Contract sprayers and fruit and rice growers need to treat fields that a tractor can't enter, or would trample. They want an agricultural spraying drone, a multirotor that two people lift out of a pickup, make ready without tools and refill at the field's edge every few minutes. We make farm spraying equipment and sell through dealers. The dealers must be able to change a broken part with ordinary tools in a yard.

It works in sun, dust and its own spray mist at up to 40 °C, carries pesticides and liquid fertiliser, and is hosed down each evening. It follows the ground, sees obstacles, and shows the pilot what lies ahead and below.

It runs on the pack that our dealers already stock and charge: 51.8 V, 20 Ah, 6 kg, with a case 200 × 120 mm in plan, 213 mm wide over its side rails and 183 mm high over its handle. The pack drops in from above onto a blade socket rated at 200 A, or 400 A for 30 s.

We have machining, sheet metal, welding, moulding and assembly of our own. Regular suppliers cover castings, forgings, extrusions, composites, hollow plastics, rubber, springs, finishing and electronics.

| Need | Target or limit |
|---|---|
| Payload | 20 L, 20 kg |
| Mass with pack, tank empty | 32 kg |
| Power to hover and pump, tank full | 6,200 W |
| Peak thrust, tank full | 1.4 times the weight |
| Spraying flight, hovering with tank full | 6 min, a fifth of the charge left |
| Delivery | 12 L/min |
| Drop size, set in flight | 100 to 300 µm |
| Flying, over the rotors | 3.5 × 3.5 m |
| Stowed | 1,150 × 900 × 800 mm |
| Landing, tank full | 2 g |
| Volume | 2,000 a year |
| Works cost without pack | 3,200 dollars |

## Design

The brief's figures add up to 52 kg at take-off. My own weight list is less kind. With wiring it comes to about 37.4 kg with the pack, so 57.4 kg full. I size everything for that. Each of four rotors then lifts 57.4 × 9.81 / 4 = 141 N in hover, and I design for 230 N at peak.

**Four rotors that must stow in a pickup**

Six rotors could survive a dead motor. But two more arms add 2 × (1,260 g of motor kit + 260 g of tube) = 3 kg before any casting, controller or blade, and mass and cost are already the tight targets. I take four, so a lost motor means a lost aircraft, which the buyer has yet to agree to. To keep it from falling on anyone, the flight module holds it below 10 m and 8 m/s inside a fence, and people stay 40 m outside that. When a motor stops, the module cuts the others within half a second, which is to be tested. In that time three motors at full thrust can bring an empty aircraft to 8 + 0.5 × 690 / 37.4 = 17.2 m/s. It then falls for √(2 × 10 / 9.81) = 1.43 s, and lands within 0.5 × 12.6 + 17.2 × 1.43 = 31 m.

Big slow rotors save power, and 3.5 m is the limit. The shafts stand about 1,630 mm apart across and 1,475 along. With 1,372 mm rotors that makes 3.00 × 2.85 m. By my blade sums, 141 N takes 7.1 N m at about 1,600 rpm: 7.1 × 168 rad/s = 1,190 W at the shaft, or some 1,500 W from the pack. Peak thrust takes up to 12.6 N m at 2,200 rpm. A bought 100 × 33 mm outrunner kit gives 10 N m rated and 19 peak, so it needs no gearbox. At 48 rpm/V it turns 48 × 51.8 = 2,486 rpm unloaded, which leaves little in hand on a low pack.

The arms are 700 mm from hinge to rotor and can't all fold at one height, because front and rear would lie in the same place. So the front hinges sit 103 mm lower on the frame. The front arms fold back low and the rear ones forward high. The blades fold along their arms.

Each arm is a bought 40 × 36 mm woven carbon tube. At the socket's mouth it bears 230 N × 620 mm / 2,161 mm³ = 66 MPa. The same tube in aluminium would weigh about 455 g against 260. It is bonded 60 mm deep in a forged 6061 socket, which turns on a 10 mm shoulder screw in a fork. The socket's face stops on an 8 mm catch pin. A sprung hook with a 2.5° wedge grips behind that pin and takes up the play. A magnet in the hook closes a reed switch, and an open lock bars take-off.

**Twist in the frame**

Two side trusses and two cross beams carry everything. A truss milled from plate would start as 875 × 240 × 22 mm, which is 12 kg of aluminium. Forging, with only the pads and holes machined, suits the cost aim. It gives 8 mm pads, 7 mm bars and a 3 mm web.

In a hard turn one diagonal pair of rotors pulls more and twists the frame, by an estimated 150 N m at full thrust. The beams pass this on by friction. Four M5 screws of class 12.9 at 10 N m would give about 10 kN each, and 4 × 10 kN × 0.2 × 21 mm = 168 N m is thin. So the screws are M6 at 17 N m, for 4 × 14 kN × 0.2 × 20.4 mm = 228 N m. They get hardened washers and threadlocker, and the joint gets a test. The beams' solid corners are 12 mm deep, because at 11 mm an M6 thread would break into the hollow. The beams and forks are extruded, and the decks are laser-cut and bent.

Beside the catch pin a fork reaches an estimated 209 MPa, and the pin's press fit adds up to some 150. 6061 yields at 240, so the forks are 7075-T6, which yields at about 480.

**Twenty litres in the middle**

A tank slung underneath would need longer legs. On top it would raise the liquid's weight. I drop it between the trusses, where it hangs by its shoulder on two rails, with the pack behind it. Refilling and swapping the pack then both happen from above. The price is balance: empty, the centre of mass lies an estimated 39 mm aft of the rotors' centre, so the rear pair carries 0.5 + 39 / 1,475 = 53%.

The tank is blow-moulded HDPE with a 3 mm wall. Rotational moulding has a cheaper tool, but at a 4 mm wall it would weigh a third more. No screw enters the tank. Pads, filler collar and pump carrier are hot-plate welded on.

**Drops to order**

Nozzles are cheap and need no motor, but their drops change with pressure and tip. A spinning disc sets drop size by speed. For a 76 mm disc, d ≈ 3.8/ω × √(σ/ρD) gives about 75 µm at 15,000 rpm and 370 µm at 3,000. One disc hangs under each rear motor, in the wash. Bringing 0.125 kg/s up to rim speed takes 0.125 × 0.038² × 1,571 = 0.28 N m, and the 500 W spindle gives 0.3. Drops of 100 µm need only 11,200 rpm and 0.21 N m, which leaves room for seal and air drag.

Each disc has its own flexible-impeller pump: 3.2 cm³ a turn, so 7.5 L/min at 2,350 rpm. The 8 × 6 mm hose loses roughly 0.8 bar and the anti-drip valve 0.3. That is about all such an impeller can push.

**Blades at 16,000 a year**

Hand-laid carbon blades would be lighter. At half an hour each, eight blades would cost four hours of labour per aircraft, so I mould them in glass-filled nylon. Beyond the eye they are still about 11 mm thick, and one solid shot would void. A spar with the eye's collar is moulded first, and the aerofoil goes over it. At 2,200 rpm a 0.25 kg blade pulls 0.25 × 0.27 × 230² = 3.6 kN on its 10 mm bolt, or 23 MPa in double shear. The nylon eye bears 3.6 kN / (26 × 14 mm) = 10 MPa in tension beside its bush, but notch, heat and fatigue are still to be worked out.

**What else is made, and what is bought**

Motor pods, clips, cups and tees are moulded nylon. The motor's screws pass through aluminium sleeves and a strap under the tube, so their preload doesn't rest on plastic. Stator carriers, bells, controller cases and atomizer shells are die-cast, because they shed heat. Covers are ASA, which stands the sun. The skids are bent 22 × 1.5 mm tube with two cross braces and rubber feet. I buy the rotor motors' stators and magnet rings, bearings, pump and atomizer motors, impellers, radars, camera, radio, flow meter, level gauge, drain cock and sealed plugs.

**Wires through a fold**

Two AWG8 wires and a signal cable run inside each tube. The rear arms add a hose, the atomizer's lead and an aerial lead. Slit rubber grommets near the tube's ends hold them, and a slack loop in the body takes up the fold. Every board is potted. In the end caps the heavy wires turn on 10 to 14 mm, where 12 is advised. They don't move there, but the end cap must still give them 12, or the wire's maker agree to 10.

**Building and mending**

Frame first, then decks, rails and skids. Arms are cabled on the bench and then pinned on. Electronics, the tank with its pump set, controllers, rotors and covers follow. With the covers off, a dealer changes an arm by one hinge screw, its plugs and its cable ties, plus the hose on a rear arm. The filter bowl unscrews by hand. So that 20 L of pesticide don't run over that hand, a cock in the bowl's foot first drains the tank through a hose into a flat tub, and a label on the bowl, which isn't in the model yet, must say so. The tub's rim must lie below 150 mm, because the tank's floor is only 225 mm above the ground: in a taller can the flow would stop with the tank still part full. A full tank takes about five minutes. The cock opens inside the screen, so a clogged filter drains too. A shut-off valve above the filter would save the wait, but the pump set would have to hang lower for it. Pulling the pack isolates everything.

**Against the brief**

- Payload: volume met, as 20 L stand just above the tank's shoulder; lifting 20 kg is to be tested.
- Mass: missed, about 37.4 kg against 32. The motors, blades and frame are where to look. With the pack out, two people lift 31.4 kg: will the buyer accept that?
- Power: 4 × 1,500 + 2 × 90 = 6,180 W, with nothing to spare; to be tested. If my blade sums hold for 20 °C, air at 40 °C takes up to √(313 / 293) = 1.034 times the rotor power, and about 6,380 W misses. They must be redone for 40 °C, and weight taken off to suit, some 1.1 kg by this sum.
- Thrust: 4 × 230 / (57.4 × 9.81) = 1.63; to be tested, also on a low pack.
- Flight: 7,180 W with the discs is 139 A, so 8.6 min to flat and 6.9 with a fifth left; to be tested.
- Pack: size met, as the guides leave 214 mm for its 213. The socket carries 139 A of its 200, and at peak 4 × 77 + 23 = 331 A of its 400 for 30 s; to be tested.
- Delivery: 15 L/min by displacement; to be tested, for the reason above.
- Drop size: to be tested.
- Flying size: met, 3.00 × 2.85 m.
- Stowed size: met, 1,002 × 794 × about 700 mm by layout.
- No tools: met. Hooks, folding blades and two pull-plungers work by hand.
- Landing: 282 N a foot at 2 g; to be tested.
- Ground, obstacles and view: to be tested. Two radars under the nose and a tilting camera in it look ahead; nothing looks aft, so the flight module flies it nose first, never backward.
- Heat, chemicals and washing: to be tested. Warm, moist nylon loses stiffness, which invites blade flutter, so the blades are spun hot and wet.
- Volume: moulds and forgings suit 2,000 a year, but cycle times and suppliers' capacity are still open.
- Cost: not costed; every part must be priced against the 3,200 dollars before release. The forged trusses, moulded blades, blown tank and four rotors serve it.

Two more things need proof on the first aircraft. The blade's two shots must fuse, which a pull and spin test will show. The truss's 3 mm web is thin for a forging of that size, so the forge must agree to it.

**Not yet fit for release**

The tests above, the sums for the blade's eye and for power at 40 °C, the heavy wires' bend, the bowl's label, the costing, cycle times and suppliers' capacity, and the forge's word on the web hold up its release. At 20 °C, the last 20 W of hover power lift only some 130 g. M6 screws, deeper beam corners, 7075 forks and the drain cock cost some 150 g, so the covers are 2 mm thick instead of 2.2, which saves some 90. The other 60 g take about 9 of those 20 W. The weight over 32 kg and the loss of the aircraft with any one motor wait for the buyer.

design.py (build123d, millimetres) builds the pieces and their assembly, and ends with product, the parts list, where each made piece names the folder of its shop programs. Its other words: bodies: what moves as one, the first standing still; joins: how the copies of a body hold; joints: a tree, each at 0 in the pose drawn; stops: copies that meet at the end of a range; springs: their two ends; order: each copy with the way it comes from, and how far; show: about six seconds of the product at work; carries: the load of its use; yearly: how many are made in a year; spec: the ratings, loads, sizes and flows of such a product; drives: what moves each axis; tools: tool points with their payload; balances: it walks, flies, swims or balances; harnesses: wires and cables with their ends, holds and runs, cut to length. Part 1 of 5:

FILE: design.py
"""Folding four-rotor crop sprayer, 20 L. The nose points to -y; the aircraft's left is +x."""
import math

from build123d import *


# Airframe. On a side truss, y runs aft, h up its plane and u out from its middle.
LEAN, RAKE, SWEEP = 4, 4.5, 30  # trusses lean in, hinge pins lean back, arms sweep from the cross axis
TRUSS_X, TRUSS_T, BAR_T, WEB_T, FORGE_DRAFT = 189, 8, 7, 3, 5
FRONT, REAR, LEFT, RIGHT = -1, 1, 1, -1
SIDES = (LEFT, RIGHT)
CORNERS = {"front left": (LEFT, FRONT), "front right": (RIGHT, FRONT), "rear left": (LEFT, REAR), "rear right": (RIGHT, REAR)}
FORK_AT = {FRONT: (-356, 400), REAR: (360, 503)}
CHORD_H = 513
DRAW_GAP = 0.3  # left open, so that screws squeeze what lies between
TRUSS_GUSSET = [(338, 433, 4), (347, 458, 25), (400, 470, 2)]  # rounds the corner between the rear leg's pad and the fork's
TRUSS_OUTLINE = [(-345, 362, 4), (315, 430), *TRUSS_GUSSET, (345, 520, 4), (-217, 520, 12), (-345, 429, 4)]
TRUSS_PANELS = [[(-184, 388), (24, 409), (24, 510), (-208, 510)], [(36, 411), (164, 424), (164, 510), (36, 510)], [(176, 425), (300, 438), (322, 510), (176, 510)]]
TRUSS_WINDOWS = [[(-314, 379), (-204, 390), (-223, 499), (-314, 435)], [(-100, 404), (-52, 409), (-52, 476), (-76, 476)],
                 [(92, 422), (158, 429), (158, 453), (102, 447)], [(182, 431), (256, 439), (256, 466), (182, 466)]]
KEEL, KEEL_W = [(-200, 376), (146, 411.6), (146, 417.6), (-200, 382)], 22  # the lower chord's flange
TIE_SPOTS = {"feed": [(191, 501), (143, 494), (-40, 486), (-114, 475)], "loom": [(225, 482), (108, 468), (-21, 457), (-137, 448)],
             "hose": [(205, 493), (73, 442), (6, 432)]}  # tail first
TIE_HOLE_D, TIE_HOLE_GAP = 4, 8  # a tie passes two holes in the web
TOOLING_HOLES = [(-209, 470), (-80, 514), (30, 440), (170, 514)]
BEAM_W, BEAM_H, BEAM_WALL, BEAM_BOSS, BEAM_V = 32, 48, 1.6, 12, 58
BEAM_TAP, BEAM_WASHER_T = 17, 1.6  # 12.9 M6 screws at 17 N m: the beams' ends carry the frame's twist by friction
DECK_T, DECK_DROP, HANGER_X, HANGER_Y = 2, 30, 70, -10.5
DECK_SCREWS = {FRONT: [(-296, 374), (-264, 377)], REAR: [(170, 456), (274, 456)]}
RAIL_SCREWS, RAIL_INSERTS, RAIL_SPAN, RAIL_X, RAIL_T = (-140, 100), (-90, 50), (-160, 120), 140, 3

# Arm hinge. In a fork, x points out of the truss, y to the near end of the aircraft, z along the pin.
PIN_U, PIN_OFFSET, PIN_D, BUSH_D = 65, 36, 10, 12
FORK_SPAN, FORK_GAP, FORK_CHEEK, FORK_BASE = (-34, 76), 52.2, 6.4, 6  # as high as the pin's shoulder is long; the bushes keep 0.2 of end play
BEAM_BOLTS = [(BEAM_V + v, w) for v in (-10, 10) for w in (-17.8, 17.8)]
FORK_BOLTS = [(-26, w) for w in (-18, 18)]
CABLE_WINDOW = (-17, 34, 17, 13)  # from, to, half height, corner
CATCH_D, CATCH_AT, LATCH_PIVOT, LATCH_PIN_D, LATCH_W, LATCH_LIFT = 8, (-4, 33), (20, 32), 5, 22, 18
CATCH_SEAT, LATCH_PIN_SEAT, HOOK_DRAW = CATCH_D - 0.02, LATCH_PIN_D - 0.02, 1.2  # the hook's face is this far off centre: a wedge of 2.5 degrees
MAGNET_AT, MAGNET_D, MAGNET_L, SENSOR_V, SENSOR_SCREWS = (-12, 40.5), 3, 15, (38, 52), [(41.5, -7.5), (41.5, 7.5)]
SPRING_X, SPRING_FLOOR, SPRING_TOP, SPRING_D, SPRING_WIRE, SPRING_FREE = 46, 22, 44, 12, 1.3, 29.5
SOCKET_D, SOCKET_L, SOCKET_W, SOCKET_BLOCK, SOCKET_WAY, TUBE_SEAT, TUBE_SCREW_X = 48, 80, 50, 30, 36, 20, 62
TUBE_D, TUBE_BORE, ARM_L, TUBE_PAST, REAR_ROLL = 40, 36, 700, 26, 5
FOLD, TOE_IN = {FRONT: 117, REAR: 116}, {FRONT: 5.2, REAR: 0}  # stowed front blades toe in under the rear arms
CLIP_AT, CLIP_DROP, CLIP_SCREW, CLIP_W, LINER_T = {FRONT: 166, REAR: 330}, 27, 15, 22, 3
ARM_COLLAR_D, ARM_COLLAR_L = 46, 40  # on the front arms: keeps the hook from chafing the carbon
CLIP_HOOK = [(-70, -8), (-48, 50, 40), (17, 50, 1), (18, 46, 1), (6, 33, 6), (3, 22), (-26, -8)]  # about the tube; its horn lifts a drooping front arm into the jaws
ANTENNA_X, ANTENNA_L, ANTENNA_KNUCKLE = -292, 180, -35
GROMMET_X, GROMMET_D, GROMMET_T, GROMMET_SLIT = {"root": 80, "tip": ARM_L - 4}, TUBE_BORE + 0.8, 6, 1
GROMMET_WAYS = {"wires": (2, 13), "hose": (-11.3, 8), "coax": (13, 3)}  # height and bore

# Landing gear
SKID_D, BRACE_D, GEAR_WALL, SKID_BEND = 22, 20, 1.5, 50
SKID = [(-358, 348), (-498, 122), (-462, 13), (-334, 13), (-240, 93), (216, 93), (302, 13), (482, 13), (303, 460)]
SKID_U = (TRUSS_T + SKID_D) / 2
CLAMP_DOWN, CLAMP_L, CLAMP_SCREW, CLAMP_T = 22, 36, 20, 3
TEE_DOWN, TEE_SKEW, TEE_BOLT, TEE_SCREWS, BRACE_SHORT = {FRONT: 122, REAR: 254}, 3.6, 47, [(20.5, 18.5), (19.5, -18)], 14
PAD_L, PAD_T = 50, 3

# Arm tip: x runs out along the tube, z up the motor's axis.
SPLIT, BASE_TOP, POD_END, POD_NECK, POD_HALF, POD_DEEP, POD_WALL = 0.4, 34, 44, -98, 44, 44, 2.2
POD_SCREWS = [(x, y) for x in (31, -80) for y in (-27, 27)]
POD_KEY_X, POD_KEY_D = -14, 7  # a spigot in the saddle keys the base to its tube
STRAP_L, STRAP_WALL, STRAP_FLANGE, STRAP_DRAW, LIMITER_D = 40, 2, 4, 0.2, 10  # the motor's screws draw the strap round the tube, then seat it on metal sleeves
POD_PANEL = (48, 11, 3, 2, -12)  # length, height, corner, x and z of the sunk panel in each flank
CAP_SCREWS = [(y, 5) for y in (-37, 37)]
STALK_SCREW_X = 20
STALK_SCREWS = [(s * STALK_SCREW_X, y) for s in SIDES for y in (-6.5, 6.5)]
ESC_X, ESC_L, ESC_W, TRAY_Z, ESC_Z, ESC_SKIRT, BOARD_T = -156, 112, 58, 20.5, 42, 3, 1.6
ESC_SCREWS = [(x, y) for x in (-49, 49) for y in (-22, 22)]
ESC_BOARD_SCREWS = [(x, y) for x in (-1, 32) for y in (-22.3, 22.3)]
HOOP_X = 30
SADDLE_SCREWS = [(x, y) for x in (-HOOP_X, HOOP_X) for y in (-35, 35)]
ESC_POSTS = {"VBAT": (-2, 13), "GND": (-2, -13), "U": (41.5, -13), "V": (41.5, 0), "W": (41.5, 13)}
LENS_X, SIGNAL_X, BRIDGE_X, TRAY_FLOOR, ESC_RIM = -49, -47, 18.5, TRAY_Z + 2.2, ESC_Z - ESC_SKIRT
POST_D, POST_BARREL, PLUG_D, PLUG_H, PLUG_BOOT = 5, 7, 12, 9, 13
PEG_D, PEG_TOP = 4, ESC_RIM - PLUG_H + 2  # each plug floats on a peg of the tray, which keeps it in its socket

# Motor and rotor: z from the motor's foot. Inner sizes
FOOT_BOLTS = [(30 * math.cos(math.radians(a)), 30 * math.sin(math.radians(a))) for a in (65, 115, 245, 295)]
STATOR_D, STATOR_BORE, STATOR_Z, STATOR_H, SLOTS, POLES = 100, 72, 9, 33, 36, 42
SHAFT_D, BEARING_D, BEARING_W, BEARING_Z, SPIGOT_D = 15, 32, 9, (7, 35), 18
BEARING_SEAT = BEARING_D - 0.02  # 32 N7, a press fit in aluminium
RING_D, RING_BORE, BELL_NOSE, BELL_Z, FAN_Z, FAN_D, HUB_Z = 114, 108, 45, 48, 54.5, 130, 60
HUB_BOLTS = [(16 * math.cos(math.radians(a)), 16 * math.sin(math.radians(a))) for a in range(45, 360, 90)]
FAN_SCREWS = [(46 * math.cos(math.radians(a)), 46 * math.sin(math.radians(a))) for a in range(30, 360, 60)]
FAN_T, FAN_EYE, HUB_T, HUB_H, HUB_W, PLATE_T = 1, 44, 4, 20, 38, 3
BLADE_PIVOT, BLADE_BOLT_D, BLADE_FOLD, ROOT_T, ROOT_R = 40, 10, 92, 14, 20
ROOT_BUSH_D, ROOT_BUSH_L = 14, 12
SPAR_END, SPAR_SHARE, SPAR_EYE, SPAR_COLLAR, SPAR_PIPS = 450, 0.42, (15.5, 5), 21, range(100, 450, 100)  # two shots keep the solid blade free of voids
BLADE = [  # distance from the pivot, chord, pitch angle, thickness, sweep, camber, rise; the camber's moment keeps the blade from twisting up
    (20, 40, 0, 11, 0, 0, 0), (55, 52, 13, 11, 1, 1.5, 0), (95, 76, 22, 10.5, 2, 3.5, 0), (135, 82, 20, 10, 0, 4, 0), (220, 76, 15, 8.8, -9, 4, 2),
    (340, 63, 11, 7, -18, 3.2, 8), (460, 51, 8.5, 5.2, -18, 2.5, 17), (560, 39, 7, 3.8, -7, 1.8, 27), (615, 27, 6, 2.7, 7, 1.1, 34), (646, 8, 5.5, 1.7, 22, 0.3, 38)]
ROTOR_ANGLE = {"front left": -50, "front right": -20, "rear left": -74, "rear right": -16}
BLADE_LAG = {"front left": (8, -9)}
ROTOR_HAND = {"front left": -1, "front right": 1, "rear left": 1, "rear right": -1}  # 1: anticlockwise from above

# Atomizer: z from its tilt bolt.
TILT_Z, STALK_TILT, STALK_SWING, STALK_D, ROOT_W, STALK_TOP, STALK_END = -68, 3.5, 13, 22, 28, 20, -172
HEAD_D, HEAD_JOINT, HEAD_STEP, HEAD_END, DISC_D, DISC_Z = 50, -178, -242, -290, 76, -305
HEAD_SCREWS, HEAD_MOTOR_SCREWS, LEAD_X = [(0, -30), (0, 30)], [(0, -19), (0, 19)], 18
HEAD_SOCKET_Z, VALVE_TOP = -145, 27
PIPE_D, PIPE_X, PIPE_TOP, PIPE_DROP, PIPE_BEND, PIPE_TURN, PIPE_SPOUT = 8, 40, -152, 119, 16, 60, 12  # the jet passes under the seal into the disc's well

# Covers. A row is y, then the half section from the rim to the middle as (x, z) corners.
SHELL_WALL, FACE_TILT, WELL_DEEP = 2, 8, 64
HOOD = [
    (-532, (84, 368), (78, 395), (64, 398), (48, 401), (0, 402)),
    (-518, (138, 366), (126, 397), (100, 405), (76, 413), (0, 416)),
    (-474, (186, 380), (168, 428), (112, 438), (82, 449), (0, 454)),
    (-424, (224, 404), (194, 456), (118, 467), (84, 480), (0, 485)),
    (-370, (238, 436), (196, 486), (122, 490), (84, 502), (0, 506)),
    (-305, (230, 456), (180, 519), (124, 506), (84, 511), (0, 513)),
    (-236, (200, 470), (156, 526), (126, 512), (84, 513), (0, 514))]
NOSE_TRAY = [
    (-530, (84, 404), (80, 344), (66, 335), (40, 333), (0, 332)),
    (-517, (135, 404), (128, 339), (98, 329), (60, 325), (0, 324)),
    (-474, (180, 416), (170, 335), (118, 320), (76, 307), (0, 305)),
    (-424, (216, 446), (200, 330), (130, 314), (92, 292), (0, 290)),
    (-380, (222, 460), (209, 326), (132, 312), (102, 286), (0, 285)),
    (-320, (222, 470), (209, 328), (132, 313), (102, 286), (0, 285)),
    (-230, (214, 490), (200, 346), (128, 322), (96, 297), (0, 295))]
NOSE_SEAM = [(-560, 393), (-526, 393), (-518, 380), (-508, 380), (-454, 406), (-422, 442), (-372, 459), (-300, 478), (-256, 486)]
TRAY_SEAM = NOSE_SEAM[:5] + [(-447, 414), (-443, 368), (-256, 360)]  # the flanks run on under the hinges
NOSE_BACK, FLANK_END, LEG_SLOT = -268, -324, (157, 202, -412)
HOOD_POST_AT, HOOD_POST_L, HOOD_PEG_L = (114, -286), 150, 90
TRAY_SCREWS = [(x, y) for y in (-455, -316) for x in (-92, 92)]
WINDOW_W, WINDOW_H, WINDOW_Z = 150, 44, 362
NOSE_VENTS, VENT_SLOT = [(s * x, -412) for s in SIDES for x in range(29, 60, 10)], (7, 46, 3)
TAIL = [
    (472, (104, 486), (96, 548), (76, 560), (0, 563)),
    (452, (158, 486), (146, 560), (112, 576), (0, 580)),
    (410, (202, 520), (188, 572), (140, 588), (0, 593)),
    (355, (208, 530), (194, 578), (150, 594), (0, 599)),
    (304, (190, 530), (180, 578), (150, 594), (0, 599))]
TAIL_TRAY = [
    (470, (102, 512), (96, 480), (74, 468), (0, 466)),
    (450, (154, 520), (142, 474), (96, 448), (0, 445)),
    (420, (190, 560), (172, 474), (106, 432), (0, 430)),
    (355, (196, 560), (180, 466), (130, 430), (0, 428)),
    (280, (196, 560), (184, 450), (140, 430), (0, 428))]
TAIL_SEAM = [(500, 500), (453, 500), (440, 546), (280, 546)]
TAIL_CUT, TAIL_FRONT = (140, 442), 300
TAIL_POST_X, TAIL_POST_L, TAIL_TRAY_SCREWS = 100, 60, [(x, y) for y in (316, 384) for x in (-45, 45)]
MAST_AT, MAST_Z, MAST_D, MAST_H = (140, 340), 630, 26, 56

# Tank. A row is z, half the width, y at the front and the back, and how far the front lies under z; a plan is half an outline in shares of these.
TANK_WALL, TANK_PARTING, SHOULDER_Z, TANK_FOOT, TANK_CROWN = 3, -6, 528, 222, 660  # 20 L stand just over the shoulder, with room to slosh above
BELLY_PLAN = [(0.2, -1), (0.52, -0.99), (0.7, -0.78), (1, -0.2), (1, 0.3), (0.98, 0.82), (0.84, 1), (0.3, 1)]
BELLY = [(TANK_FOOT, 68, -166, 38, 0), (TANK_FOOT, 80, -176, 52, 0), (238, 86, -177, 90, 0), (258, 92, -178, 126, 0), (286, 100, -179, 132, 0),
         (405, 131, -183, 148, 0), (440, 130, -184, 147, 0), (512, 121, -186, 129, 0), (SHOULDER_Z, 120, -186, 126, 0)]
DOME_PLAN = [(0.3, -1), (0.7, -0.98), (0.88, -0.9), (1, -0.35), (1, 0.35), (0.98, 0.84), (0.86, 1), (0.32, 1)]
DOME = [(SHOULDER_Z, 132, -198, 138, 0), (SHOULDER_Z, 176, -229, 151, 0), (550, 186, -241, 152, 0), (571, 186, -239, 152, 11), (604, 181, -214, 150, 16),
        (622, 162, -190, 143, 24), (645, 120, -100, 128, 24), (TANK_CROWN, 58, -30, 100, 0), (TANK_CROWN, 16, -14, 56, 0)]
NECK, NECK_EDGE, NECK_BLEND, NECK_ROOT = (100, 190, 32), 8, 6, 570
FILLER_AT, FILLER_TILT, LID_W, LID_L, LID_R, LID_SKIRT, LID_Z = (-98, -62, 659), 20, 102, 192, 31, 3.5, 13
LID_PIN, LID_STATIONS, LID_EAR, LID_PIN_L, LID_LATCH_W, LID_LATCH_LIFT = (58, 7), (-40, 40), 11.6, 28, 18, 59  # hinges inboard, latches outboard
MOUTH, LID_PIN_SEAT, GASKET_T, COLLAR_H = (74, 164, 17), 2.9, 4, LID_Z - 2.7  # the foam is squeezed by a third
COLLAR_LEDGE, COLLAR_FLOOR = 8, 3  # the collar's floor is welded on the neck's flat, and carries the strainer
OUTLET_Y, GAUGE_Y, PORT_D, PORT_SPIGOT = -136, TANK_PARTING, 25, 20
TANK_PAD, TANK_PAD_H, INSERT_D, INSERT_L = (16, 50, 6), 8, 8, 7

# Spray unit. In a pump, z runs along the shaft from the cover's face and x to its outlet. Inner sizes
CARRIER, CARRIER_T, CARRIER_RIM, CARRIER_SEAT = (116, -197, -92), 3, 236, 207  # half width, front and back; its bosses end at the seat
PUMP_X, PUMP_Z, PUMP_INLET, PUMP_OUTLET_Z, PUMP_OUTLET_L, INLET_D, DELIVERY_D = 45, 184, 13, 10, 47, 16, 12
CHAMBER_D, CHAMBER_H, CHAMBER_OFF, PUMP_H, PUMP_COVER_T, PUMP_WALL = 38, 16, 1, 29, 3, 3  # the chamber lies off the shaft: 3.2 cm3 a turn
PUMP_BOLTS = [(30 * math.cos(math.radians(a)), 30 * math.sin(math.radians(a))) for a in range(45, 360, 90)]
PUMP_MOTOR_D, PUMP_MOTOR_L, BRACKET_SCREW = 64, 50, (38, 13)
CORD, GLAND_W, GLAND_H, PUMP_RING, BOWL_RING = 2, 2.7, 1.5, 43, 48  # O-rings, squeezed by a quarter
FILTER_D, FILTER_BORE, FILTER_RIM, FILTER_EAR, BOWL_THREAD, BOWL_RUN_OUT, BOWL_FOOT, SCREEN_D, SCREEN_L = 56, 47.6, 153, 35, 10, 4, 132, 27, 69  # M56 x 2
DRAIN_D, DRAIN_PITCH, DRAIN_L, DRAIN_BOSS = 13.157, 1.337, 8, 9  # G 1/4
METER_BACK, METER_L, METER_SCREW = -185, 34, (28, -191)

# Electrics
BATTERY, BATTERY_Y, GUIDE_H, GUIDE_SCREWS, PLUNGER_H = (200, 120, 175), 216, 130, [(7, -17), (7, 17)], 116
PLUNGER_THREAD, PLUNGER_PIN, PLUNGER_TRAVEL = 15, 4, 4
GUIDE_BACK = 7 + PLUNGER_THREAD
CUP_WALL, CUP_GAP, CUP_SEAT, MOUNT_H, MOUNT_WAIST = 2, 0.6, 5, 12, 7  # each board is potted in a cup that stands on rubber mounts
CUP_LIFT = (MOUNT_H - CUP_WALL) / 2
CUP_PEG_D = 2.6  # locates the board by its 3.2 holes until the resin sets, with room for the cup's shrinkage
POWER_BOARD, POWER_Y, POWER_RESIN, SOCKET_Y = (140, 100), 332, 7.5, 293
POWER_SCREWS = [(x, y) for x in (-80, 80) for y in (-39, 39)]
VOLTS, HOVER_WATTS, PUMP_WATTS, DISC_WATTS, BOARD_R = 51.8, 1500, 90, 500, 2  # watts of one rotor, pump and disc
ARM_OUTLET = {"front left": (49, -18), "front right": (-49, -18), "rear left": (49, 5), "rear right": (-49, 28)}
OUTLET, OUTLET_PINS, OUTLET_PIN_D, ARM_BOOT = (36, 20, 12), [(-13, 0), (13, 0)], 4, (30, 21)  # the boot ends this far along and up
FEED_AT, FEED_D, FEED_NOSE, FEED_SEAT, FEED_L = {"Power": (-20, -17), "Spray": (0, 42)}, 11, (7, 8), 9, 24
SOCKET, SOCKET_BLADE_X, SOCKET_GUIDES, SOCKET_DATA = (76, 18, 14), 16, [(-32, 0), (32, 0)], [(0, -5), (0, 0), (0, 5)]
SOCKET_PINS = [(s * SOCKET_BLADE_X + x, y) for s in (RIGHT, LEFT) for x in (-5, 0, 5) for y in (-5, 0, 5)]
MODULE_BOARD, MODULE_X, MODULE_Y, MODULE_RESIN, BAROMETER_AT, CHIMNEY_D = (68, 104), 41, -324, 5.5, (-20, -36), 9
MODULE_SCREWS = [(x, y) for x in (-26, 26) for y in (-62, 62)]
HEADERS = {  # sealed JST JWPF headers, which stand out of the potting: poles, middle, turn
    "Flight": {"J1": (6, (-2, 44), 0), "J2": (3, (-27, 36), 0), "J3": (4, (27, 24), 0), "J4": (4, (27, 6), 0), "J5": (4, (-4, -45), 90), "J6": (8, (16, 43), 0), "J7": (3, (27, -36), 0)},
    "Spray": {"J2": (3, (27, 2), 0), "J3": (6, (-3.5, 22), 0), "J4": (6, (-3.5, 6), 0), "J5": (4, (10, -10), 0), "J6": (4, (10, -26), 0), "J7": (2, (16, -45), 180), "J8": (2, (2, -45), 180)},
    "Power": {"J8": (6, (0, -17), 0), "J9": (8, (19, -17), 0), "J10": (6, (-8, 43), 0), "J11": (4, (12, 43), 90)}}
HEADER_BODY, POWER_CANS, CAN_D = {2: (8.1, 7), 3: (8.4, 9), 4: (8.4, 11), 6: (12.8, 9.8), 8: (12.5, 11.8)}, [(-50, -40), (50, -40)], 10
CAMERA_AT, CAMERA_D, CAMERA_W, CAMERA_SLOT, LAMP_X, LAMP_EAR, NOSE_SCREW_Y = (-523, WINDOW_Z), 18, 36, (56, 21, 3), 55, 24, -470
JACK_X, JACK_Z, JACK_OUT = {"link": 27, "mast": 12}, 13, 21
RADAR_DROP, RADAR_T, STAY_L, STAY_SADDLE_T, STAY_SCREW_X = 65, 3, 80, 5, 56
OBSTACLE_RADAR, OBSTACLE_Z = (58, 72, 36), 184  # in the radome's column, from where it looks ahead under the front brace
RADAR_SCREWS, RADAR_LEADS = [*((0, OBSTACLE_Z + s * 24) for s in SIDES), (-19, 110), (19, 110)], [(0, OBSTACLE_Z), (0, 110)]

# Radome. A row is the height, then the half section from the back plate to the middle as (x, depth) corners.
RADOME = [
    (90, (34, 0), (31, 34), (0, 36)),
    (104, (37, 0), (35, 39), (0, 42)),
    (172, (38, 0), (36, 41), (0, 44)),
    (208, (49, 0), (46, 46), (0, 50)),
    (230, (74, 0), (70, 53), (0, 57)),
    (250, (96, 0), (93, 57), (0, 61)),
    (284, (99, 0), (96, 58), (0, 62))]
RADOME_SCREW_Z = 136


# ---------------------------------------------------------------- features
ADD, CUT, KEEP = Mode.ADD, Mode.SUBTRACT, Mode.INTERSECT
ALONG_X, ALONG_Y = Plane.YZ, Plane.ZX  # sketch planes with (y, z) and (z, x)


def sin(a):
    return math.sin(math.radians(a))


def cos(a):
    return math.cos(math.radians(a))


def tan(a):
    return math.tan(math.radians(a))


def path(corners, closed=True):
    """Lines through corners (x, y) or (x, y, radius)."""
    points, stops = [Vector(c[0], c[1]) for c in corners], []
    for k, (c, p) in enumerate(zip(corners, points)):
        if len(c) < 3 or not c[2]:
            stops.append([p])
            continue
        a, b = (points[k - 1] - p).normalized(), (points[(k + 1) % len(points)] - p).normalized()
        half = a.get_angle(b) / 2
        stops.append([p + a * c[2] / tan(half), p + (a + b).normalized() * c[2] * (1 / sin(half) - 1), p + b * c[2] / tan(half)])
    edges = []
    for here, after in zip(stops, stops[1:] + [stops[0] if closed else None]):
        if len(here) == 3:
            edges.append(Edge.make_three_point_arc(*here))
        if after and (after[0] - here[-1]).length > 1e-6:
            edges.append(Edge.make_line(here[-1], after[0]))
    return Wire(edges)


def box(x0, x1, y0, y1, r=0):
    return [(x0, y0, r), (x1, y0, r), (x1, y1, r), (x0, y1, r)]


def centred(w, l, r=0, x=0, y=0):
    return box(x - w / 2, x + w / 2, y - l / 2, y + l / 2, r)


def both_y(half):
    """An outline from its half on one side of the x axis."""
    return half + [(c[0], -c[1], *c[2:]) for c in reversed(half) if c[1]]


def both_x(half):
    return half + [(-c[0], *c[1:]) for c in reversed(half) if c[0]]


def pad(corners, z0, z1, draft=0, mode=ADD, on=Plane.XY):
    """An outline sketched at z0 and extruded to z1, narrowing by its draft."""
    face = Face(path(corners))
    face = face if face.normal_at().Z * (z1 - z0) > 0 else Face(path(corners[::-1]))
    extrude(on.offset(z0) * face, abs(z1 - z0), dir=on.z_dir * math.copysign(1, z1 - z0), taper=draft, mode=mode)


def pocket(corners, z0, z1, draft=0, on=Plane.XY):
    pad(corners, z0, z1, draft, CUT, on)


def boss(spots, d, z0, z1, draft=0, mode=ADD, on=Plane.XY):
    """Round bosses of diameter d at z0, narrowing toward z1."""
    h = abs(z1 - z0)
    planes = [Plane(on.from_local_coords((x, y, z0)), on.x_dir, on.z_dir * math.copysign(1, z1 - z0)) for x, y in spots]
    add([Solid.make_cone(d / 2, d / 2 - h * tan(draft), h, p) if draft else Solid.make_cylinder(d / 2, h, p) for p in planes], mode=mode)


def hole(spots, d, z0, z1, draft=0, on=Plane.XY):
    boss(spots, d, z0, z1, draft, CUT, on)


def turned(profile, mode=ADD, on=Plane.XY):
    """A profile of (radius, z) corners revolved about the plane's normal."""
    revolve(on.location * (Plane.XZ * Face(path(profile))), Axis(on.origin, on.z_dir), mode=mode)


CENTRE = [(0, 0)]


def blended(points, r):
    """The faceted body round these corner points, with every edge blended at radius r."""
    with BuildPart() as body:
        ConvexPolyhedron(points)
        offset(amount=r, kind=Kind.ARC)
    return body.part


def flowing(rings, wall=0.0):
    """The smooth body through a stack of outlines, blended round every corner and from row to row; with a wall, the room inside it."""
    rows = [[p for a, b in zip(ring[-1:] + ring, ring) for p in ((a + b) / 2, b)] for ring in rings]
    net = rows[:2] + [row for a, b in zip(rows[1:], rows[2:-1]) for row in ([(p + q) / 2 for p, q in zip(a, b)], b)] + rows[-1:]
    count, last = len(net[0]), len(net) - 1

    def sunk(i, k):
        normals = [(net[j + 1][k] - net[j][k]).cross(net[i][n - 1] - net[i][n]).normalized() for j in (i - 1, i) if 0 <= j < last for n in (k, (k + 1) % count)]
        mean = sum(normals, Vector()) / len(normals)
        return net[i][k] - mean * (wall / mean.dot(mean))

    cage = [[sunk(i, k % count) for k in range(count + 1)] for i in range(last + 1)]
    skin = [Face.make_bezier_surface([row[k:k + 3] for row in cage[i:i + 3]]) for i in range(0, last, 2) for k in range(0, count, 2)]
    return Solid(Shell(skin + [Face(Wire([Edge.make_bezier(*cage[i][k:k + 3]) for k in range(0, count, 2)])) for i in (0, last)]))


def eased(rows, at):
    """The row at this value of the first column, on curves through the given rows that never overshoot them."""
    rates = [[(v - u) / (b[0] - a[0]) for u, v in zip(a, b)] for a, b in zip(rows, rows[1:])]
    slopes = [rates[0], *([2 * p * q / (p + q) if p * q > 0 else 0 for p, q in zip(a, b)] for a, b in zip(rates, rates[1:])), rates[-1]]
    k = min(range(len(rates)), key=lambda i: abs(at - rows[i][0]) + abs(at - rows[i + 1][0]) - abs(rows[i + 1][0] - rows[i][0]))
    h = rows[k + 1][0] - rows[k][0]
    t = (at - rows[k][0]) / h
    return [(1 + 2 * t) * (1 - t) ** 2 * a + t * (1 - t) ** 2 * h * p + t * t * (3 - 2 * t) * b + t * t * (t - 1) * h * q
            for a, b, p, q in zip(rows[k], rows[k + 1], slopes[k], slopes[k + 1])]


def canopy(rows, wall=0.0, blend=16, tilt=FACE_TILT, steps=14, crowding=1.5):
    """A cover's body, lofted along y through blended sections; with a wall, the room inside it. Both end faces lean in for draft."""
    table = [(r[0], *(v for corner in r[1:] for v in corner)) for r in rows]
    first, last, rim_z = rows[0][0], rows[-1][0], rows[0][1][1]
    aft, up = math.copysign(1, last - first), math.copysign(1, rows[0][-1][1] - rim_z)

    def corners(y):
        row = eased(table, y)
        return [Vector(*c) for c in both_x(list(zip(row[1::2], row[2::2])))]

    sections = []
    for k in range(steps + 1):
        y = first + aft * wall + (last - first - 2 * aft * wall) * (k / steps) ** crowding
        ps, ahead, behind = corners(y), corners(y + 0.5), corners(y - 0.5)
        ways = [(b - a).normalized() for a, b in zip(ps, ps[1:])]
        for i, (a, b) in enumerate(zip(ways[:1] + ways, ways + ways[-1:])):
            along = (a + b).normalized()
            inward = Vector(-along.Y, along.X) * up
            ps[i] += inward * wall * math.hypot(1 / along.dot(a), (ahead[i] - behind[i]).dot(inward))
        ps[0], ps[-1] = ps[0] - ways[0] * wall, ps[-1] + ways[-1] * wall
        shear = tan(tilt) * aft * up * (1 - 2 * (y - first) / (last - first))
        ps = [Vector(p.X, y + (p.Y - rim_z) * shear, p.Y) for p in ps]
        edges, start = [], ps[0]
        for before, p, after in zip(ps, ps[1:], ps[2:]):
            a, b = (p + (q - p) * (0.4 if abs(p.X) < 1 else blend / ((q - p).length + 2.2 * blend)) for q in (before, after))
            edges += [Edge.make_line(start, a), Edge.make_bezier(a, p, b)]
            start = b
        sections.append(Wire(edges + [Edge.make_line(start, ps[-1]), Edge.make_line(ps[-1], ps[0])]))
    return Solid.make_loft(sections)


def seam_side(seam, way, shift=0.0):
    """The (y, z) outline of all that lies above (1) or below (-1) a seam, which runs on level past both ends."""
    out = math.copysign(200, seam[-1][0] - seam[0][0])
    line = [(seam[0][0] - out, seam[0][1]), *seam[1:], (seam[-1][0] + out, seam[-1][1])]
    return [(y, z + shift) for y, z in line] + [(line[-1][0], 450 + way * 400), (line[0][0], 450 + way * 400)]


BEND_R, BEND_K = {DECK_T: 2.5, RADAR_T: 3.5}, 0.43  # inner radius by thickness


def allowance(angle, t):
    return math.radians(abs(angle)) * (BEND_R[t] + BEND_K * t)


def fold_up(flat, bends, t):
    """Sheet from its flat; a bend is (middle of its line, way to the flange in degrees, length, angle up)."""
    base, flanges = Solid.extrude(flat, (0, 0, t)), []
    for middle, way, length, angle in bends:
        zone = allowance(angle, t)
        start = Pos(*middle) * Rot(0, 0, way) * Pos(-zone / 2, 0, 0)
        beyond = Solid.make_box(400, length + 0.02, 10, Plane((0, -length / 2 - 0.01, -4)))
        axis = Axis((0, 0, t + BEND_R[t]), (0, -1, 0))
        leaf = (start.inverse() * base).intersect(Pos(zone, 0, 0) * beyond).solids()[0]
        knee = Solid.revolve(ALONG_X * Face(path(box(-length / 2, length / 2, 0, t))), angle, axis)
        flanges += [start * knee, start * (Pos(-zone, 0, 0) * leaf).rotate(axis, angle)]
        base = base.cut(start * beyond)
    add([base, *flanges])


# ---------------------------------------------------------------- skeleton
FLIP = Rot(180, 0, 0)


def truss_at(s):
    return Plane((s * TRUSS_X, 0, 0), (0, 1, 0), (cos(LEAN), 0, s * sin(LEAN))).location


def on_truss(s, y, h, u):
    """A place on a truss, with z pointing out of the aircraft."""
    return truss_at(s) * Pos(y, h, s * u) * Rot(0, 90 - 90 * s, 0)


def fork_spot(e, v, w):
    """(y, h) of the point v toward the near end and w up the pin from a fork's origin."""
    y, h = FORK_AT[e]
    return y + e * v * cos(RAKE) + w * sin(RAKE), h - e * v * sin(RAKE) + w * cos(RAKE)


def fork_at(s, e):
    return truss_at(s) * Plane((*FORK_AT[e], s * TRUSS_T / 2), (0, 0, s), (s * e * sin(RAKE), s * e * cos(RAKE), 0)).location


def upright(s, e):
    """Forks and sockets are turned over at two of the corners; this turns z up again."""
    return Rot(90 - 90 * s * e, 0, 0)


def socket_at(s, e):
    return fork_at(s, e) * Pos(PIN_U, 0, 0) * Rot(0, 0, SWEEP) * Pos(0, PIN_OFFSET, 0)


def tip_at(s, e):
    return socket_at(s, e) * upright(s, e) * Pos(ARM_L, 0, 0) * Rot(s * REAR_ROLL * (e == REAR), 0, 0)


def leg_spot(e, down, across=0):
    """(y, h) of a point down a leg from its top end."""
    top, knee = (Vector(*p) for p in (SKID[:2] if e == FRONT else SKID[:-3:-1]))
    way = (knee - top).normalized()
    p = top + way * down + Vector(-way.Y, way.X) * across
    return p.X, p.Y


def leg_point(s, e, down):
    return on_truss(s, *leg_spot(e, down), SKID_U).position


def tee_at(s, e):
    up, inward = leg_point(s, e, 0) - leg_point(s, e, 1), Vector(-s, 0, 0)
    return Plane(leg_point(s, e, TEE_DOWN[e]), inward, inward.cross(up)).location


def clip_spots(e):
    return [fork_spot(e, -CLIP_AT[e] + v, -e * CLIP_DROP) for v in (-CLIP_SCREW, CLIP_SCREW)]


def inner_x(z):
    """Half the width between the trusses."""
    return TRUSS_X - TRUSS_T / 2 / cos(LEAN) - z * tan(LEAN)


BEAM_AT = {e: on_truss(LEFT, *fork_spot(e, BEAM_V, 0), -TRUSS_T / 2).position for e in (FRONT, REAR)}
DECK_Z = {e: BEAM_AT[e].Z - BEAM_H / 2 - DECK_DROP for e in (FRONT, REAR)}  # top faces
CATCH_SPOT = tuple((Pos(PIN_U, 0, 0) * Rot(0, 0, SWEEP) * Pos(CATCH_AT[0], PIN_OFFSET + CATCH_AT[1], 0)).position)[:2]
FILLER = Plane(Pos(FILLER_AT) * Rot(0, -FILLER_TILT, 0))
NOSE_FACE = Plane((0, NOSE_TRAY[0][0] + (NOSE_TRAY[0][1][1] - WINDOW_Z) * tan(FACE_TILT), WINDOW_Z), (1, 0, 0), (0, -cos(FACE_TILT), -sin(FACE_TILT)))
FORK_H = FORK_GAP / 2 + FORK_CHEEK
RADAR_TOP = DECK_Z[FRONT] - DECK_T - RADAR_DROP
FRONT_BRACE = Plane(tee_at(LEFT, FRONT))
STAY_FRONT, BRACE_AFT = FRONT_BRACE.origin.Y + BRACE_D / 2, FRONT_BRACE.to_local_coords(FRONT_BRACE.origin + Vector(0, 1, 0))
RADAR_Y = STAY_FRONT + STAY_SADDLE_T + STAY_L + SHELL_WALL


# ---------------------------------------------------------------- covers and tank
def screw_wells(body, wells, way):
    """Sunk seats (x, y, z of the face that bears) for a cover's screws, open upward (1) or downward (-1)."""
    spots, z = [w[:2] for w in wells], wells[0][2]
    add([body.intersect(Solid.make_cone(7, 7 + WELL_DEEP * tan(2), WELL_DEEP, Plane(w, z_dir=(0, 0, way)))).solids()[0] for w in wells])
    hole(spots, 9.6, z + way * SHELL_WALL, z + way * WELL_DEEP, -2)
    hole(spots, 4.5, z - way, z + way * 3)


HOOD_WELLS = [(s * HOOD_POST_AT[0], HOOD_POST_AT[1], DECK_Z[FRONT] + HOOD_POST_L) for s in SIDES]
TRAY_WELLS = [(x, y, DECK_Z[FRONT] - DECK_T) for x, y in TRAY_SCREWS]
TAIL_WELLS = [(s * TAIL_POST_X, BEAM_AT[REAR].Y + HANGER_Y, BEAM_AT[REAR].Z + BEAM_H / 2 + TAIL_POST_L) for s in SIDES]
TAIL_TRAY_WELLS = [(x, y, DECK_Z[REAR] - DECK_T) for x, y in TAIL_TRAY_SCREWS]
RADAR_POSTS = [(s * 83, RADAR_Y + 27) for s in SIDES]


def make_nose_hood():
    mid_wall, peg_z = canopy(HOOD, SHELL_WALL / 2), DECK_Z[FRONT] + HOOD_PEG_L
    with BuildPart() as hood:
        add(canopy(HOOD))
        add(canopy(HOOD, SHELL_WALL), mode=CUT)
        pocket(seam_side(NOSE_SEAM, -1), -300, 300, on=ALONG_X)
        pocket(box(-300, 300, NOSE_BACK, 0), 300, 600)
        screw_wells(mid_wall, HOOD_WELLS, 1)
        add([mid_wall.intersect(Solid.make_cone(4, 5, 50, Plane((x, y, peg_z)))).solids()[0] for x, y in TRAY_SCREWS[:2]])
        hole(TRAY_SCREWS[:2], 4.5, peg_z, peg_z + 9.5, 0.5)  # sockets for the two locating pegs
    return hood.part


def tray_reliefs(cut, end):
    """Plan outline of what a tray gives up to the trusses and at its open end."""
    x, y = cut
    far = end + math.copysign(100, end - y)
    return both_x([(0, end), (x, end), (x, y), (300, y), (300, far)])[1:]


WINDOW_WAY = centred(WINDOW_H - 10, WINDOW_W - 8, 6, WINDOW_Z)


def make_nose_tray():
    inner, outer, front = LEG_SLOT
    with BuildPart() as tray:
        add(canopy(NOSE_TRAY))
        add(canopy(NOSE_TRAY, SHELL_WALL), mode=CUT)
        pocket(seam_side(TRAY_SEAM, 1, -0.6), -300, 300, on=ALONG_X)
        pocket(both_x([(inner, NOSE_BACK), (inner, front, 8), (outer, front, 8), (outer, FLANK_END), (300, FLANK_END), (300, 0)]), 250, 600)
        screw_wells(canopy(NOSE_TRAY, SHELL_WALL / 2), TRAY_WELLS, -1)
        hole(RADAR_POSTS, 11, 275, 330)
        for spot in NOSE_VENTS:  # the headlights' cooling air leaves here
            pocket(centred(*VENT_SLOT, *spot), 280, 310, 1)
        pocket(WINDOW_WAY, NOSE_FACE.origin.Y - 5, NOSE_FACE.origin.Y + 6, 1, on=ALONG_Y)
    return tray.part


def make_window():
    with BuildPart() as window:
        pad(centred(WINDOW_W, WINDOW_H, 9), 0, 2, 1.5)
        pocket(centred(*CAMERA_SLOT), 2, 0, 1.5)  # the camera's drum stands in this slot, from where it sees the ground
    return window.part


def make_camera_bezel():
    with BuildPart() as bezel:
        pad(centred(88, 36, 17), 0, 2.5, 10)
        pocket(centred(70, 20, 9.5), 2.5, 0, 10)
    return bezel.part


STAY_SPOTS = [(s * STAY_SCREW_X, FRONT_BRACE.origin.Z) for s in SIDES]
RADOME_WELLS = [(x, z, 0) for x, z in [*STAY_SPOTS, (0, RADOME_SCREW_Z)]]


def radome_body(wall=0.0):
    return canopy(RADOME, wall, blend=20, tilt=1.5, steps=24, crowding=1)


def make_radome():
    with BuildPart() as radome:
        add(radome_body())
        add(radome_body(SHELL_WALL), mode=CUT)
        screw_wells(radome_body(SHELL_WALL / 2), RADOME_WELLS, 1)
    return radome.part


MASTS = [(s * MAST_AT[0], MAST_AT[1]) for s in SIDES]


def tail_body(wall=0.0):
    with BuildPart() as body:
        add(canopy(TAIL, wall))
        boss(MASTS, 33 - 2 * wall, MAST_Z - wall, 570 - wall, -5)
    return body.part


def make_tail_cover():
    with BuildPart() as cover:
        add(tail_body())
        add(tail_body(SHELL_WALL), mode=CUT)
        pocket(seam_side(TAIL_SEAM, -1), -300, 300, on=ALONG_X)
        hole(MASTS, 12.4, MAST_Z, MAST_Z - 4)
        screw_wells(canopy(TAIL, SHELL_WALL / 2), TAIL_WELLS, 1)
    return cover.part


def make_tail_tray():
    with BuildPart() as tray:
        add(canopy(TAIL_TRAY))
        add(canopy(TAIL_TRAY, SHELL_WALL), mode=CUT)
        pocket(seam_side(TAIL_SEAM, 1, -0.8), -300, 300, on=ALONG_X)
        pocket(tray_reliefs(TAIL_CUT, TAIL_FRONT), 400, 600)
        screw_wells(canopy(TAIL_TRAY, SHELL_WALL / 2), TAIL_TRAY_WELLS, -1)
    return tray.part


TANK_PADS = [(s * RAIL_X, y) for s in SIDES for y in RAIL_INSERTS]
TANK_PORTS = [(0, OUTLET_Y), (0, GAUGE_Y)]


def tank_rings(plan, rows):
    return [[Vector(half * u, TANK_PARTING + abs(v) * ((back if v > 0 else front) - TANK_PARTING), z - v * v * drop * (v < -0.5)) for u, v in both_x(plan)]
            for z, half, front, back, drop in rows]

def tank_neck(wall):
    w, l, r = NECK[0] - 2 * wall / cos(FILLER_TILT), NECK[1] - 2 * wall, NECK[2] - wall
    with BuildPart() as neck:
        loft([Pos(*FILLER_AT[:2], NECK_ROOT) * Face(path(centred(w + 4, l + 16, r + 4))), FILLER.offset(-wall) * Face(path(centred(w, l, r, -wall * tan(FILLER_TILT))))])
        fillet(neck.faces().sort_by(Axis(FILLER_AT, FILLER.z_dir))[-1].edges(), NECK_EDGE - wall)
    return neck.part


def tank_body(wall=0.0):
    with BuildPart() as body:
        add(flowing(tank_rings(BELLY_PLAN, BELLY) + tank_rings(DOME_PLAN, DOME), wall), clean=False)
        add(tank_neck(wall), clean=False)
        fillet(body.edges(Select.NEW), NECK_BLEND + wall)
    return body.part


def tank_moulding():
    with BuildPart() as tank:
        add(tank_body(), clean=False)
        add(tank_body(TANK_WALL), mode=CUT, clean=False)
    return tank.part


def make_tank():
    with BuildPart() as tank:
        add(tank_moulding())
        pocket(mouth(-COLLAR_LEDGE), 1, -TANK_WALL - 2, on=FILLER)
        hole(TANK_PORTS, PORT_D, TANK_FOOT - 1, TANK_FOOT + 5)
    return tank.part


def mouth(more):
    return centred(MOUTH[0] + 2 * more, MOUTH[1] + 2 * more, MOUTH[2] + more)


def make_tank_pad():
    """Moulded round its insert, and hot-plate welded under the shoulder."""
    with BuildPart() as foot:
        pad(centred(*TANK_PAD), TANK_PAD_H, TANK_PAD_H - 3, 1)
        pad(centred(3, TANK_PAD[1] - 4, 1), TANK_PAD_H - 3, 0, 1)
        boss(CENTRE, TANK_PAD[0] - 1, TANK_PAD_H - 3, 0, 1)
        hole(CENTRE, INSERT_D, 0, TANK_PAD_H)
    return foot.part


LID_EARS = [y + s * LID_EAR for y in LID_STATIONS for s in SIDES]


def collar_moulding():
    x, z = LID_PIN
    with BuildPart() as collar:
        pad(mouth(7), 0, COLLAR_FLOOR, 2)
        pad(mouth(4), 0, COLLAR_H, 1)
        for y in LID_STATIONS:
            pad(centred(2 * x - 10, 2 * LID_EAR, 0, 0, y), 0, COLLAR_FLOOR, 1)
        for y in LID_EARS:
            pad(centred(2 * x + 9, 5, 1, 0, y), 0, COLLAR_FLOOR, 1)
            for s in SIDES:
                pad(centred(8, 4.4, 1, s * x, y), COLLAR_FLOOR, z + 4, 1)
        pocket(mouth(0.3), COLLAR_H, COLLAR_FLOOR, 1)
        pocket(mouth(-COLLAR_LEDGE), COLLAR_FLOOR, 0, 1)
    return collar.part


def make_filler_collar():
    with BuildPart() as collar:
        add(collar_moulding())
        hole(pair(*LID_PIN), LID_PIN_SEAT, -LID_L / 2, LID_L / 2, on=Plane.XZ)
    return collar.part


def lid_lip(y, more=0):
    """It reaches past the latch's pin, so the latch stands past centre."""
    return box(-LID_PIN[0] - 1.8 - more, 1.5 - LID_W / 2, y - 8 - more, y + 8 + more, 1)


def lid_moulding():
    top = LID_Z + 2.5
    with BuildPart() as lid:
        pad(centred(LID_W, LID_L, LID_R), LID_SKIRT, top, 2)
        fillet(lid.edges().group_by(Axis.Z)[-1], 3)
        for y in LID_STATIONS:
            pad(lid_lip(y), LID_Z, top, 2)
            pad(centred(2.6, 16, 0, 1 - LID_W / 2, y), LID_Z, LID_SKIRT, 1)
            for s in SIDES:  # hinge knuckles
                pad(centred(14, 4.4, 1, LID_PIN[0] - 3, y + s * (LID_EAR - 4.7)), LID_SKIRT, LID_Z - 2, 1)
        pocket(centred(LID_W - 5, LID_L - 5, LID_R - 2.5), LID_SKIRT, LID_Z, 2)
        for x in (-17, 17):  # two stiffening grooves
            pad(centred(17, 135, 8, x), LID_Z, LID_Z - 4, 10)
            pocket(centred(13, 131, 6, x), top, top - 4, 10)
        hole(CENTRE, 8, LID_Z, top)  # breather
    return lid.part


def make_tank_lid():
    with BuildPart() as lid:
        add(lid_moulding())
        hole([LID_PIN], 3.2, -LID_L / 2, LID_L / 2, on=Plane.XZ)
    return lid.part


GASKET_OUTSIDE, GASKET_INSIDE = mouth(11.7), mouth(-3)  # 1 wider than the skirt of the lid, which grips it


def make_lid_gasket():
    with BuildPart() as gasket:
        pad(GASKET_OUTSIDE, 0, GASKET_T)
        pocket(GASKET_INSIDE, 0, GASKET_T)
    return gasket.part


def make_lid_latch():
    """About its pin, which lies along z; x points away from the lid. The nose's ramp draws the lid down."""
    lip = LID_Z + 2.5 - LID_PIN[1]
    shape = [(-4, -4, 2), (4.5, -4.5, 1), (10.5, -11.5, 1), (12.8, -9.5, 1), (7.5, -3), (7.5, lip + 5.5, 3), (0.5, lip + 5.5, 3), (-6.8, lip + 2.2, 1), (-6.8, lip + 0.3),
             (-3.3, lip + 0.7), (-0.3, lip), (0.5, lip), (1.2, lip + 2.6), (4.5, lip + 2.6, 0.8), (4.5, 4, 1), (-4, 4, 2)]
    with BuildPart() as latch:
        for z in (-LID_LATCH_W / 2, LID_LATCH_W / 2):
            pad(shape, 0, z, 0.6)
        for z in (-LID_LATCH_W / 2, LID_LATCH_W / 2):
            hole(CENTRE, 3.2, 0, z, -0.6)
            hole([(4.6, -0.5)], 2.8, z, z / 12, 0.6)
    return latch.part


# ---------------------------------------------------------------- spray unit
PUMP_Y, DELIVERY_X, CARRIER_UNDER = OUTLET_Y - PUMP_INLET, PUMP_X + PUMP_OUTLET_Z, TANK_FOOT - CARRIER_T
METER_OUTLET_Y, SOCKET_MOUTH, SCREEN_Z = METER_BACK - METER_L + 9, PUMP_X - PUMP_COVER_T - 0.2, BOWL_FOOT + PUMP_WALL
FILTER_SCREWS = [(0, OUTLET_Y + e * FILTER_EAR) for e in (FRONT, REAR)]
METER_SCREWS = [(s * METER_SCREW[0], METER_SCREW[1]) for s in SIDES]
BRACKET_SCREWS = [(s * (PUMP_X + PUMP_H + BRACKET_SCREW[1]), PUMP_Y + e * BRACKET_SCREW[0]) for s in SIDES for e in (FRONT, REAR)]
CHAMBER, THREAD_START, BOWL_RIM = Plane((0, CHAMBER_OFF, 0)), FILTER_RIM + BOWL_RUN_OUT, FILTER_RIM + BOWL_RUN_OUT + BOWL_THREAD


def gland(bore, z, way, on=Plane.XY):
    """The groove for a face seal of this bore, sunk from z."""
    turned(box(bore / 2 - 0.3, bore / 2 - 0.3 + GLAND_W, *sorted((z, z + way * GLAND_H))), CUT, on)


def make_pump_carrier():
    """Hot-plate welded under the tank's foot, so that no screw enters the tank. It drains at its open back."""
    half, front, back = CARRIER
    with BuildPart() as carrier:
        pad(both_x([(half, front, 24), (half, back - 12, 12), (half - 40, back, 12)]), CARRIER_UNDER, CARRIER_RIM, 1)
        pocket(both_x([(half - CARRIER_T, front + CARRIER_T, 21), (half - CARRIER_T, 0)]), CARRIER_RIM, TANK_FOOT, 1)
        pocket([(back - 54, CARRIER_RIM + 1), (back - 24, TANK_FOOT), (0, TANK_FOOT), (0, CARRIER_RIM + 1)], -half, half, on=ALONG_X)
        pocket(centred(28, 36, 6, 0, front), CARRIER_UNDER, CARRIER_RIM, -1)  # the loom's way up
        boss(BRACKET_SCREWS, 9, TANK_FOOT, CARRIER_RIM - 2, 1)
        hole(BRACKET_SCREWS, 3.4, CARRIER_UNDER, CARRIER_RIM - 4, 0.5)
        boss(FILTER_SCREWS + METER_SCREWS, 9, CARRIER_UNDER, CARRIER_SEAT, 1)
        hole(FILTER_SCREWS + METER_SCREWS, 3.4, CARRIER_SEAT, CARRIER_UNDER - 0.5, 0.5)
        hole([(0, OUTLET_Y)], PORT_D + 9, CARRIER_UNDER, TANK_FOOT, -1)
    return carrier.part


def make_filter_housing():
    """The liquid falls into the screen, and leaves the room round it by a socket for each pump."""
    r, roof, spigot = FILTER_D / 2, SCREEN_Z + SCREEN_L, PORT_SPIGOT / 2
    with BuildPart() as housing:
        turned([(0, FILTER_RIM), (r - 1.4, FILTER_RIM), (r - 1.3, THREAD_START), (r - 0.1, THREAD_START + 1), (r + 0.4, CARRIER_SEAT),
                (spigot + 0.15, CARRIER_SEAT), (spigot - 0.05, TANK_FOOT + 5), (spigot - 0.8, TANK_FOOT + 6), (0, TANK_FOOT + 6)])
        pad(centred(16, 2 * FILTER_EAR + 13, 6), CARRIER_SEAT, roof, 1)
        for s in SIDES:
            boss([(0, PUMP_Z)], INLET_D + 8.4, s * 20, s * SOCKET_MOUTH, 0.6, on=ALONG_X)
        turned([(0, FILTER_RIM), (FILTER_BORE / 2, FILTER_RIM), (FILTER_BORE / 2 - 0.45, roof, 1), (11.3, roof), (11, roof - 5), (8.4, roof - 5), (7.3, CARRIER_SEAT),
                (7.6, TANK_FOOT + 6), (0, TANK_FOOT + 6)], CUT)
        for s in SIDES:
            seat = INLET_D / 2 + 0.8 * CORD
            turned([(0, 18), (6, 18), (6.15, 29), (INLET_D / 2 + 0.1, 29), (INLET_D / 2 + 0.2, SOCKET_MOUTH - 3), (seat, SOCKET_MOUTH - 3), (seat, SOCKET_MOUTH - 0.5),
                    (seat + 0.3, SOCKET_MOUTH), (0, SOCKET_MOUTH)], CUT, Plane((0, 0, PUMP_Z), z_dir=(s, 0, 0)))
        hole(shifted(FILTER_SCREWS, 0, -OUTLET_Y), 4.5, CARRIER_SEAT, roof, -1)
    return housing.part


def bowl_moulding():
    """Unscrewed by hand, it frees the screen; the cock in its foot drains the tank first."""
    r, top, inside = FILTER_D / 2, BOWL_RIM, FILTER_BORE / 2 - 1.3
    with BuildPart() as bowl:
        turned([(0, BOWL_FOOT), (inside + 2.6, BOWL_FOOT, 12), (inside + 3.2, FILTER_RIM - 4, 1), (r + 2.8, FILTER_RIM - 4, 2), (r + 3.1, top), (0, top)])
        boss(CENTRE, 20, SCREEN_Z - 1, BOWL_FOOT - DRAIN_BOSS, 1)
        for a in range(0, 360, 30):  # grip
            pad(box(r + 1, r + 5.5, -1.5, 1.5, 1), top, FILTER_RIM - 1.5, 1, on=Plane.XY.rotated((0, 0, a)))
        turned([(0, SCREEN_Z), (9, SCREEN_Z), (9.2, SCREEN_Z + 4), (10.8, SCREEN_Z + 4), (11.3, SCREEN_Z), (inside - 0.5, SCREEN_Z, 9), (inside, FILTER_RIM), (0, FILTER_RIM)], CUT)
        hole(CENTRE, FILTER_D - 2, top, FILTER_RIM, 0.55)
        hole(CENTRE, DRAIN_D - 1.5, BOWL_FOOT - DRAIN_BOSS, SCREEN_Z + 1, 0.5)
        gland(BOWL_RING, FILTER_RIM, -1)
    return bowl.part


def make_filter_bowl():
    with BuildPart() as bowl:
        add(bowl_moulding())
        hole(CENTRE, FILTER_D, BOWL_RIM, THREAD_START)
        hole(CENTRE, DRAIN_D, BOWL_FOOT - DRAIN_BOSS, SCREEN_Z + 1)
    return bowl.part


def make_pump_housing():
    r, floor = CHAMBER_D / 2, CHAMBER_H + PUMP_WALL
    with BuildPart() as housing:
        turned([(0, 0), (r + 7.6, 0), (r + 7.4, 3.5), (r + PUMP_WALL, 3.5), (r + PUMP_WALL - 0.3, floor, 2), (0, floor)], on=CHAMBER)
        boss(CENTRE, SEAL_D + 2 * PUMP_WALL, floor - 1, PUMP_H, 1)
        boss(PUMP_BOLTS, 10, 0, PUMP_H, 0.6)
        for a in range(45, 360, 90):
            pad(box(13, 27, -1.4, 1.4), 1, PUMP_H - 2, 0.6, on=Plane.XY.rotated((0, 0, a)))
        outlet, d = Plane((0, 0, PUMP_OUTLET_Z), z_dir=(1, 0, 0)), DELIVERY_D / 2  # for a 12 mm push-in socket
        turned([(0, r - 2), (d + 0.2, r - 2), (d - 0.08, PUMP_OUTLET_L - 1), (d - 0.6, PUMP_OUTLET_L), (0, PUMP_OUTLET_L)], on=outlet)
        pad(box(r + 1, r + 6.8, -3, 3), 3, 5.5)
        hole(CENTRE, 8, PUMP_OUTLET_L, r - 3, 0.6, outlet)
        hole(CENTRE, CHAMBER_D + 0.15, 0, CHAMBER_H, 0.55, CHAMBER)
        turned([(0, CHAMBER_H), (5, CHAMBER_H), (5.1, floor), (SEAL_D / 2 - 0.03, floor), (SEAL_D / 2 + 0.06, PUMP_H - 0.5), (SEAL_D / 2 + 0.5, PUMP_H), (0, PUMP_H)], CUT)
        pocket(centred(4, 40), PUMP_H, floor + SEAL_W, 1)  # a leaking seal drips here, not into the motor
        gland(PUMP_RING, 0, 1, CHAMBER)
        hole(PUMP_BOLTS, 4.4, 0, PUMP_H, -0.55)
    return housing.part


def make_pump_cover():
    r, end = INLET_D / 2, -PUMP_COVER_T - 12
    with BuildPart() as cover:
        boss(CENTRE, CHAMBER_D + 15.2, 0, -PUMP_COVER_T, 2, on=CHAMBER)
        boss(PUMP_BOLTS, 11, 0, -PUMP_COVER_T, 2)
        turned([(0, -1), (r + 0.03, -1), (r - 0.1, end + 1.5), (r - 0.7, end), (0, end)], on=Plane((-PUMP_INLET, 0, 0)))
        for a in (-50, 130):  # kidneys: no cell changes its size while it is shut
            revolve(Rot(0, 0, a) * (Plane.XZ * Face(path(box(11, 15, -1, 0)))), Axis.Z, 100, mode=CUT)
        hole([(-PUMP_INLET, 0)], 10.6, 0, end, -0.6)
        hole(PUMP_BOLTS, 4.4, 0, -PUMP_COVER_T, -1)
    return cover.part


# ---------------------------------------------------------------- blades
def blade_stations():
    first, last = BLADE[0][0], BLADE[-1][0]
    return [eased(BLADE, first + (last - first) * (k / 26 - 0.1 * math.sin(2 * math.pi * k / 26))) for k in range(27)]


def foil_point(row, hand, s, face):
    """A point s of the chord behind the leading edge, on the upper (1) or lower (-1) face or the camber line (0)."""
    x, chord, pitch, thick, sweep, camber, rise = row
    half = math.sqrt(s) * (1.75 * (thick - 0.4) * (1 - s) ** 2 + 0.45)  # thickest at a fifth of the chord: its mass lies forward, against flutter
    ahead, high = chord * (0.5 - s) - sweep, 4 * camber * s * (1 - s) + face * half
    return Vector(x, hand * (ahead * cos(pitch) - high * sin(pitch)), (ahead - chord / 5) * sin(pitch) + high * cos(pitch) + rise)


def blade_body(hand):
    shares = (1, 0.8, 0.6, 0.4, 0.25, 0.12, 0.04, 0.01)
    sections = []
    for row in blade_stations():
        points = [foil_point(row, hand, s, 1) for s in shares] + [foil_point(row, hand, s, -1) for s in (0, *shares[::-1])]
        knots = [-math.sqrt(s) for s in shares] + [math.sqrt(s) for s in (0, *shares[::-1])]
        sections.append(Wire([Edge.make_spline(points, parameters=knots), Edge.make_line(points[-1], points[0])]))
    neck = both_y([(0, ROOT_R - 0.6), (23, ROOT_R + 1.5, 2)])
    with BuildPart() as body:
        for way in (1, -1):
            boss(CENTRE, 2 * ROOT_R, 0, way * ROOT_T / 2, 1.5)
            pad(neck, 0, way * (BLADE[0][3] / 2 + 0.3), 3)
        add(Solid.make_loft(sections))
    return body.part


def spar_stations():
    return [row for row in blade_stations() if row[0] < SPAR_END]


def spar_shares(row):
    """Where the spar begins and ends along the chord: it fills the part that is over 5 thick."""
    return 0.06, 0.88 - 3.1 / row[3]
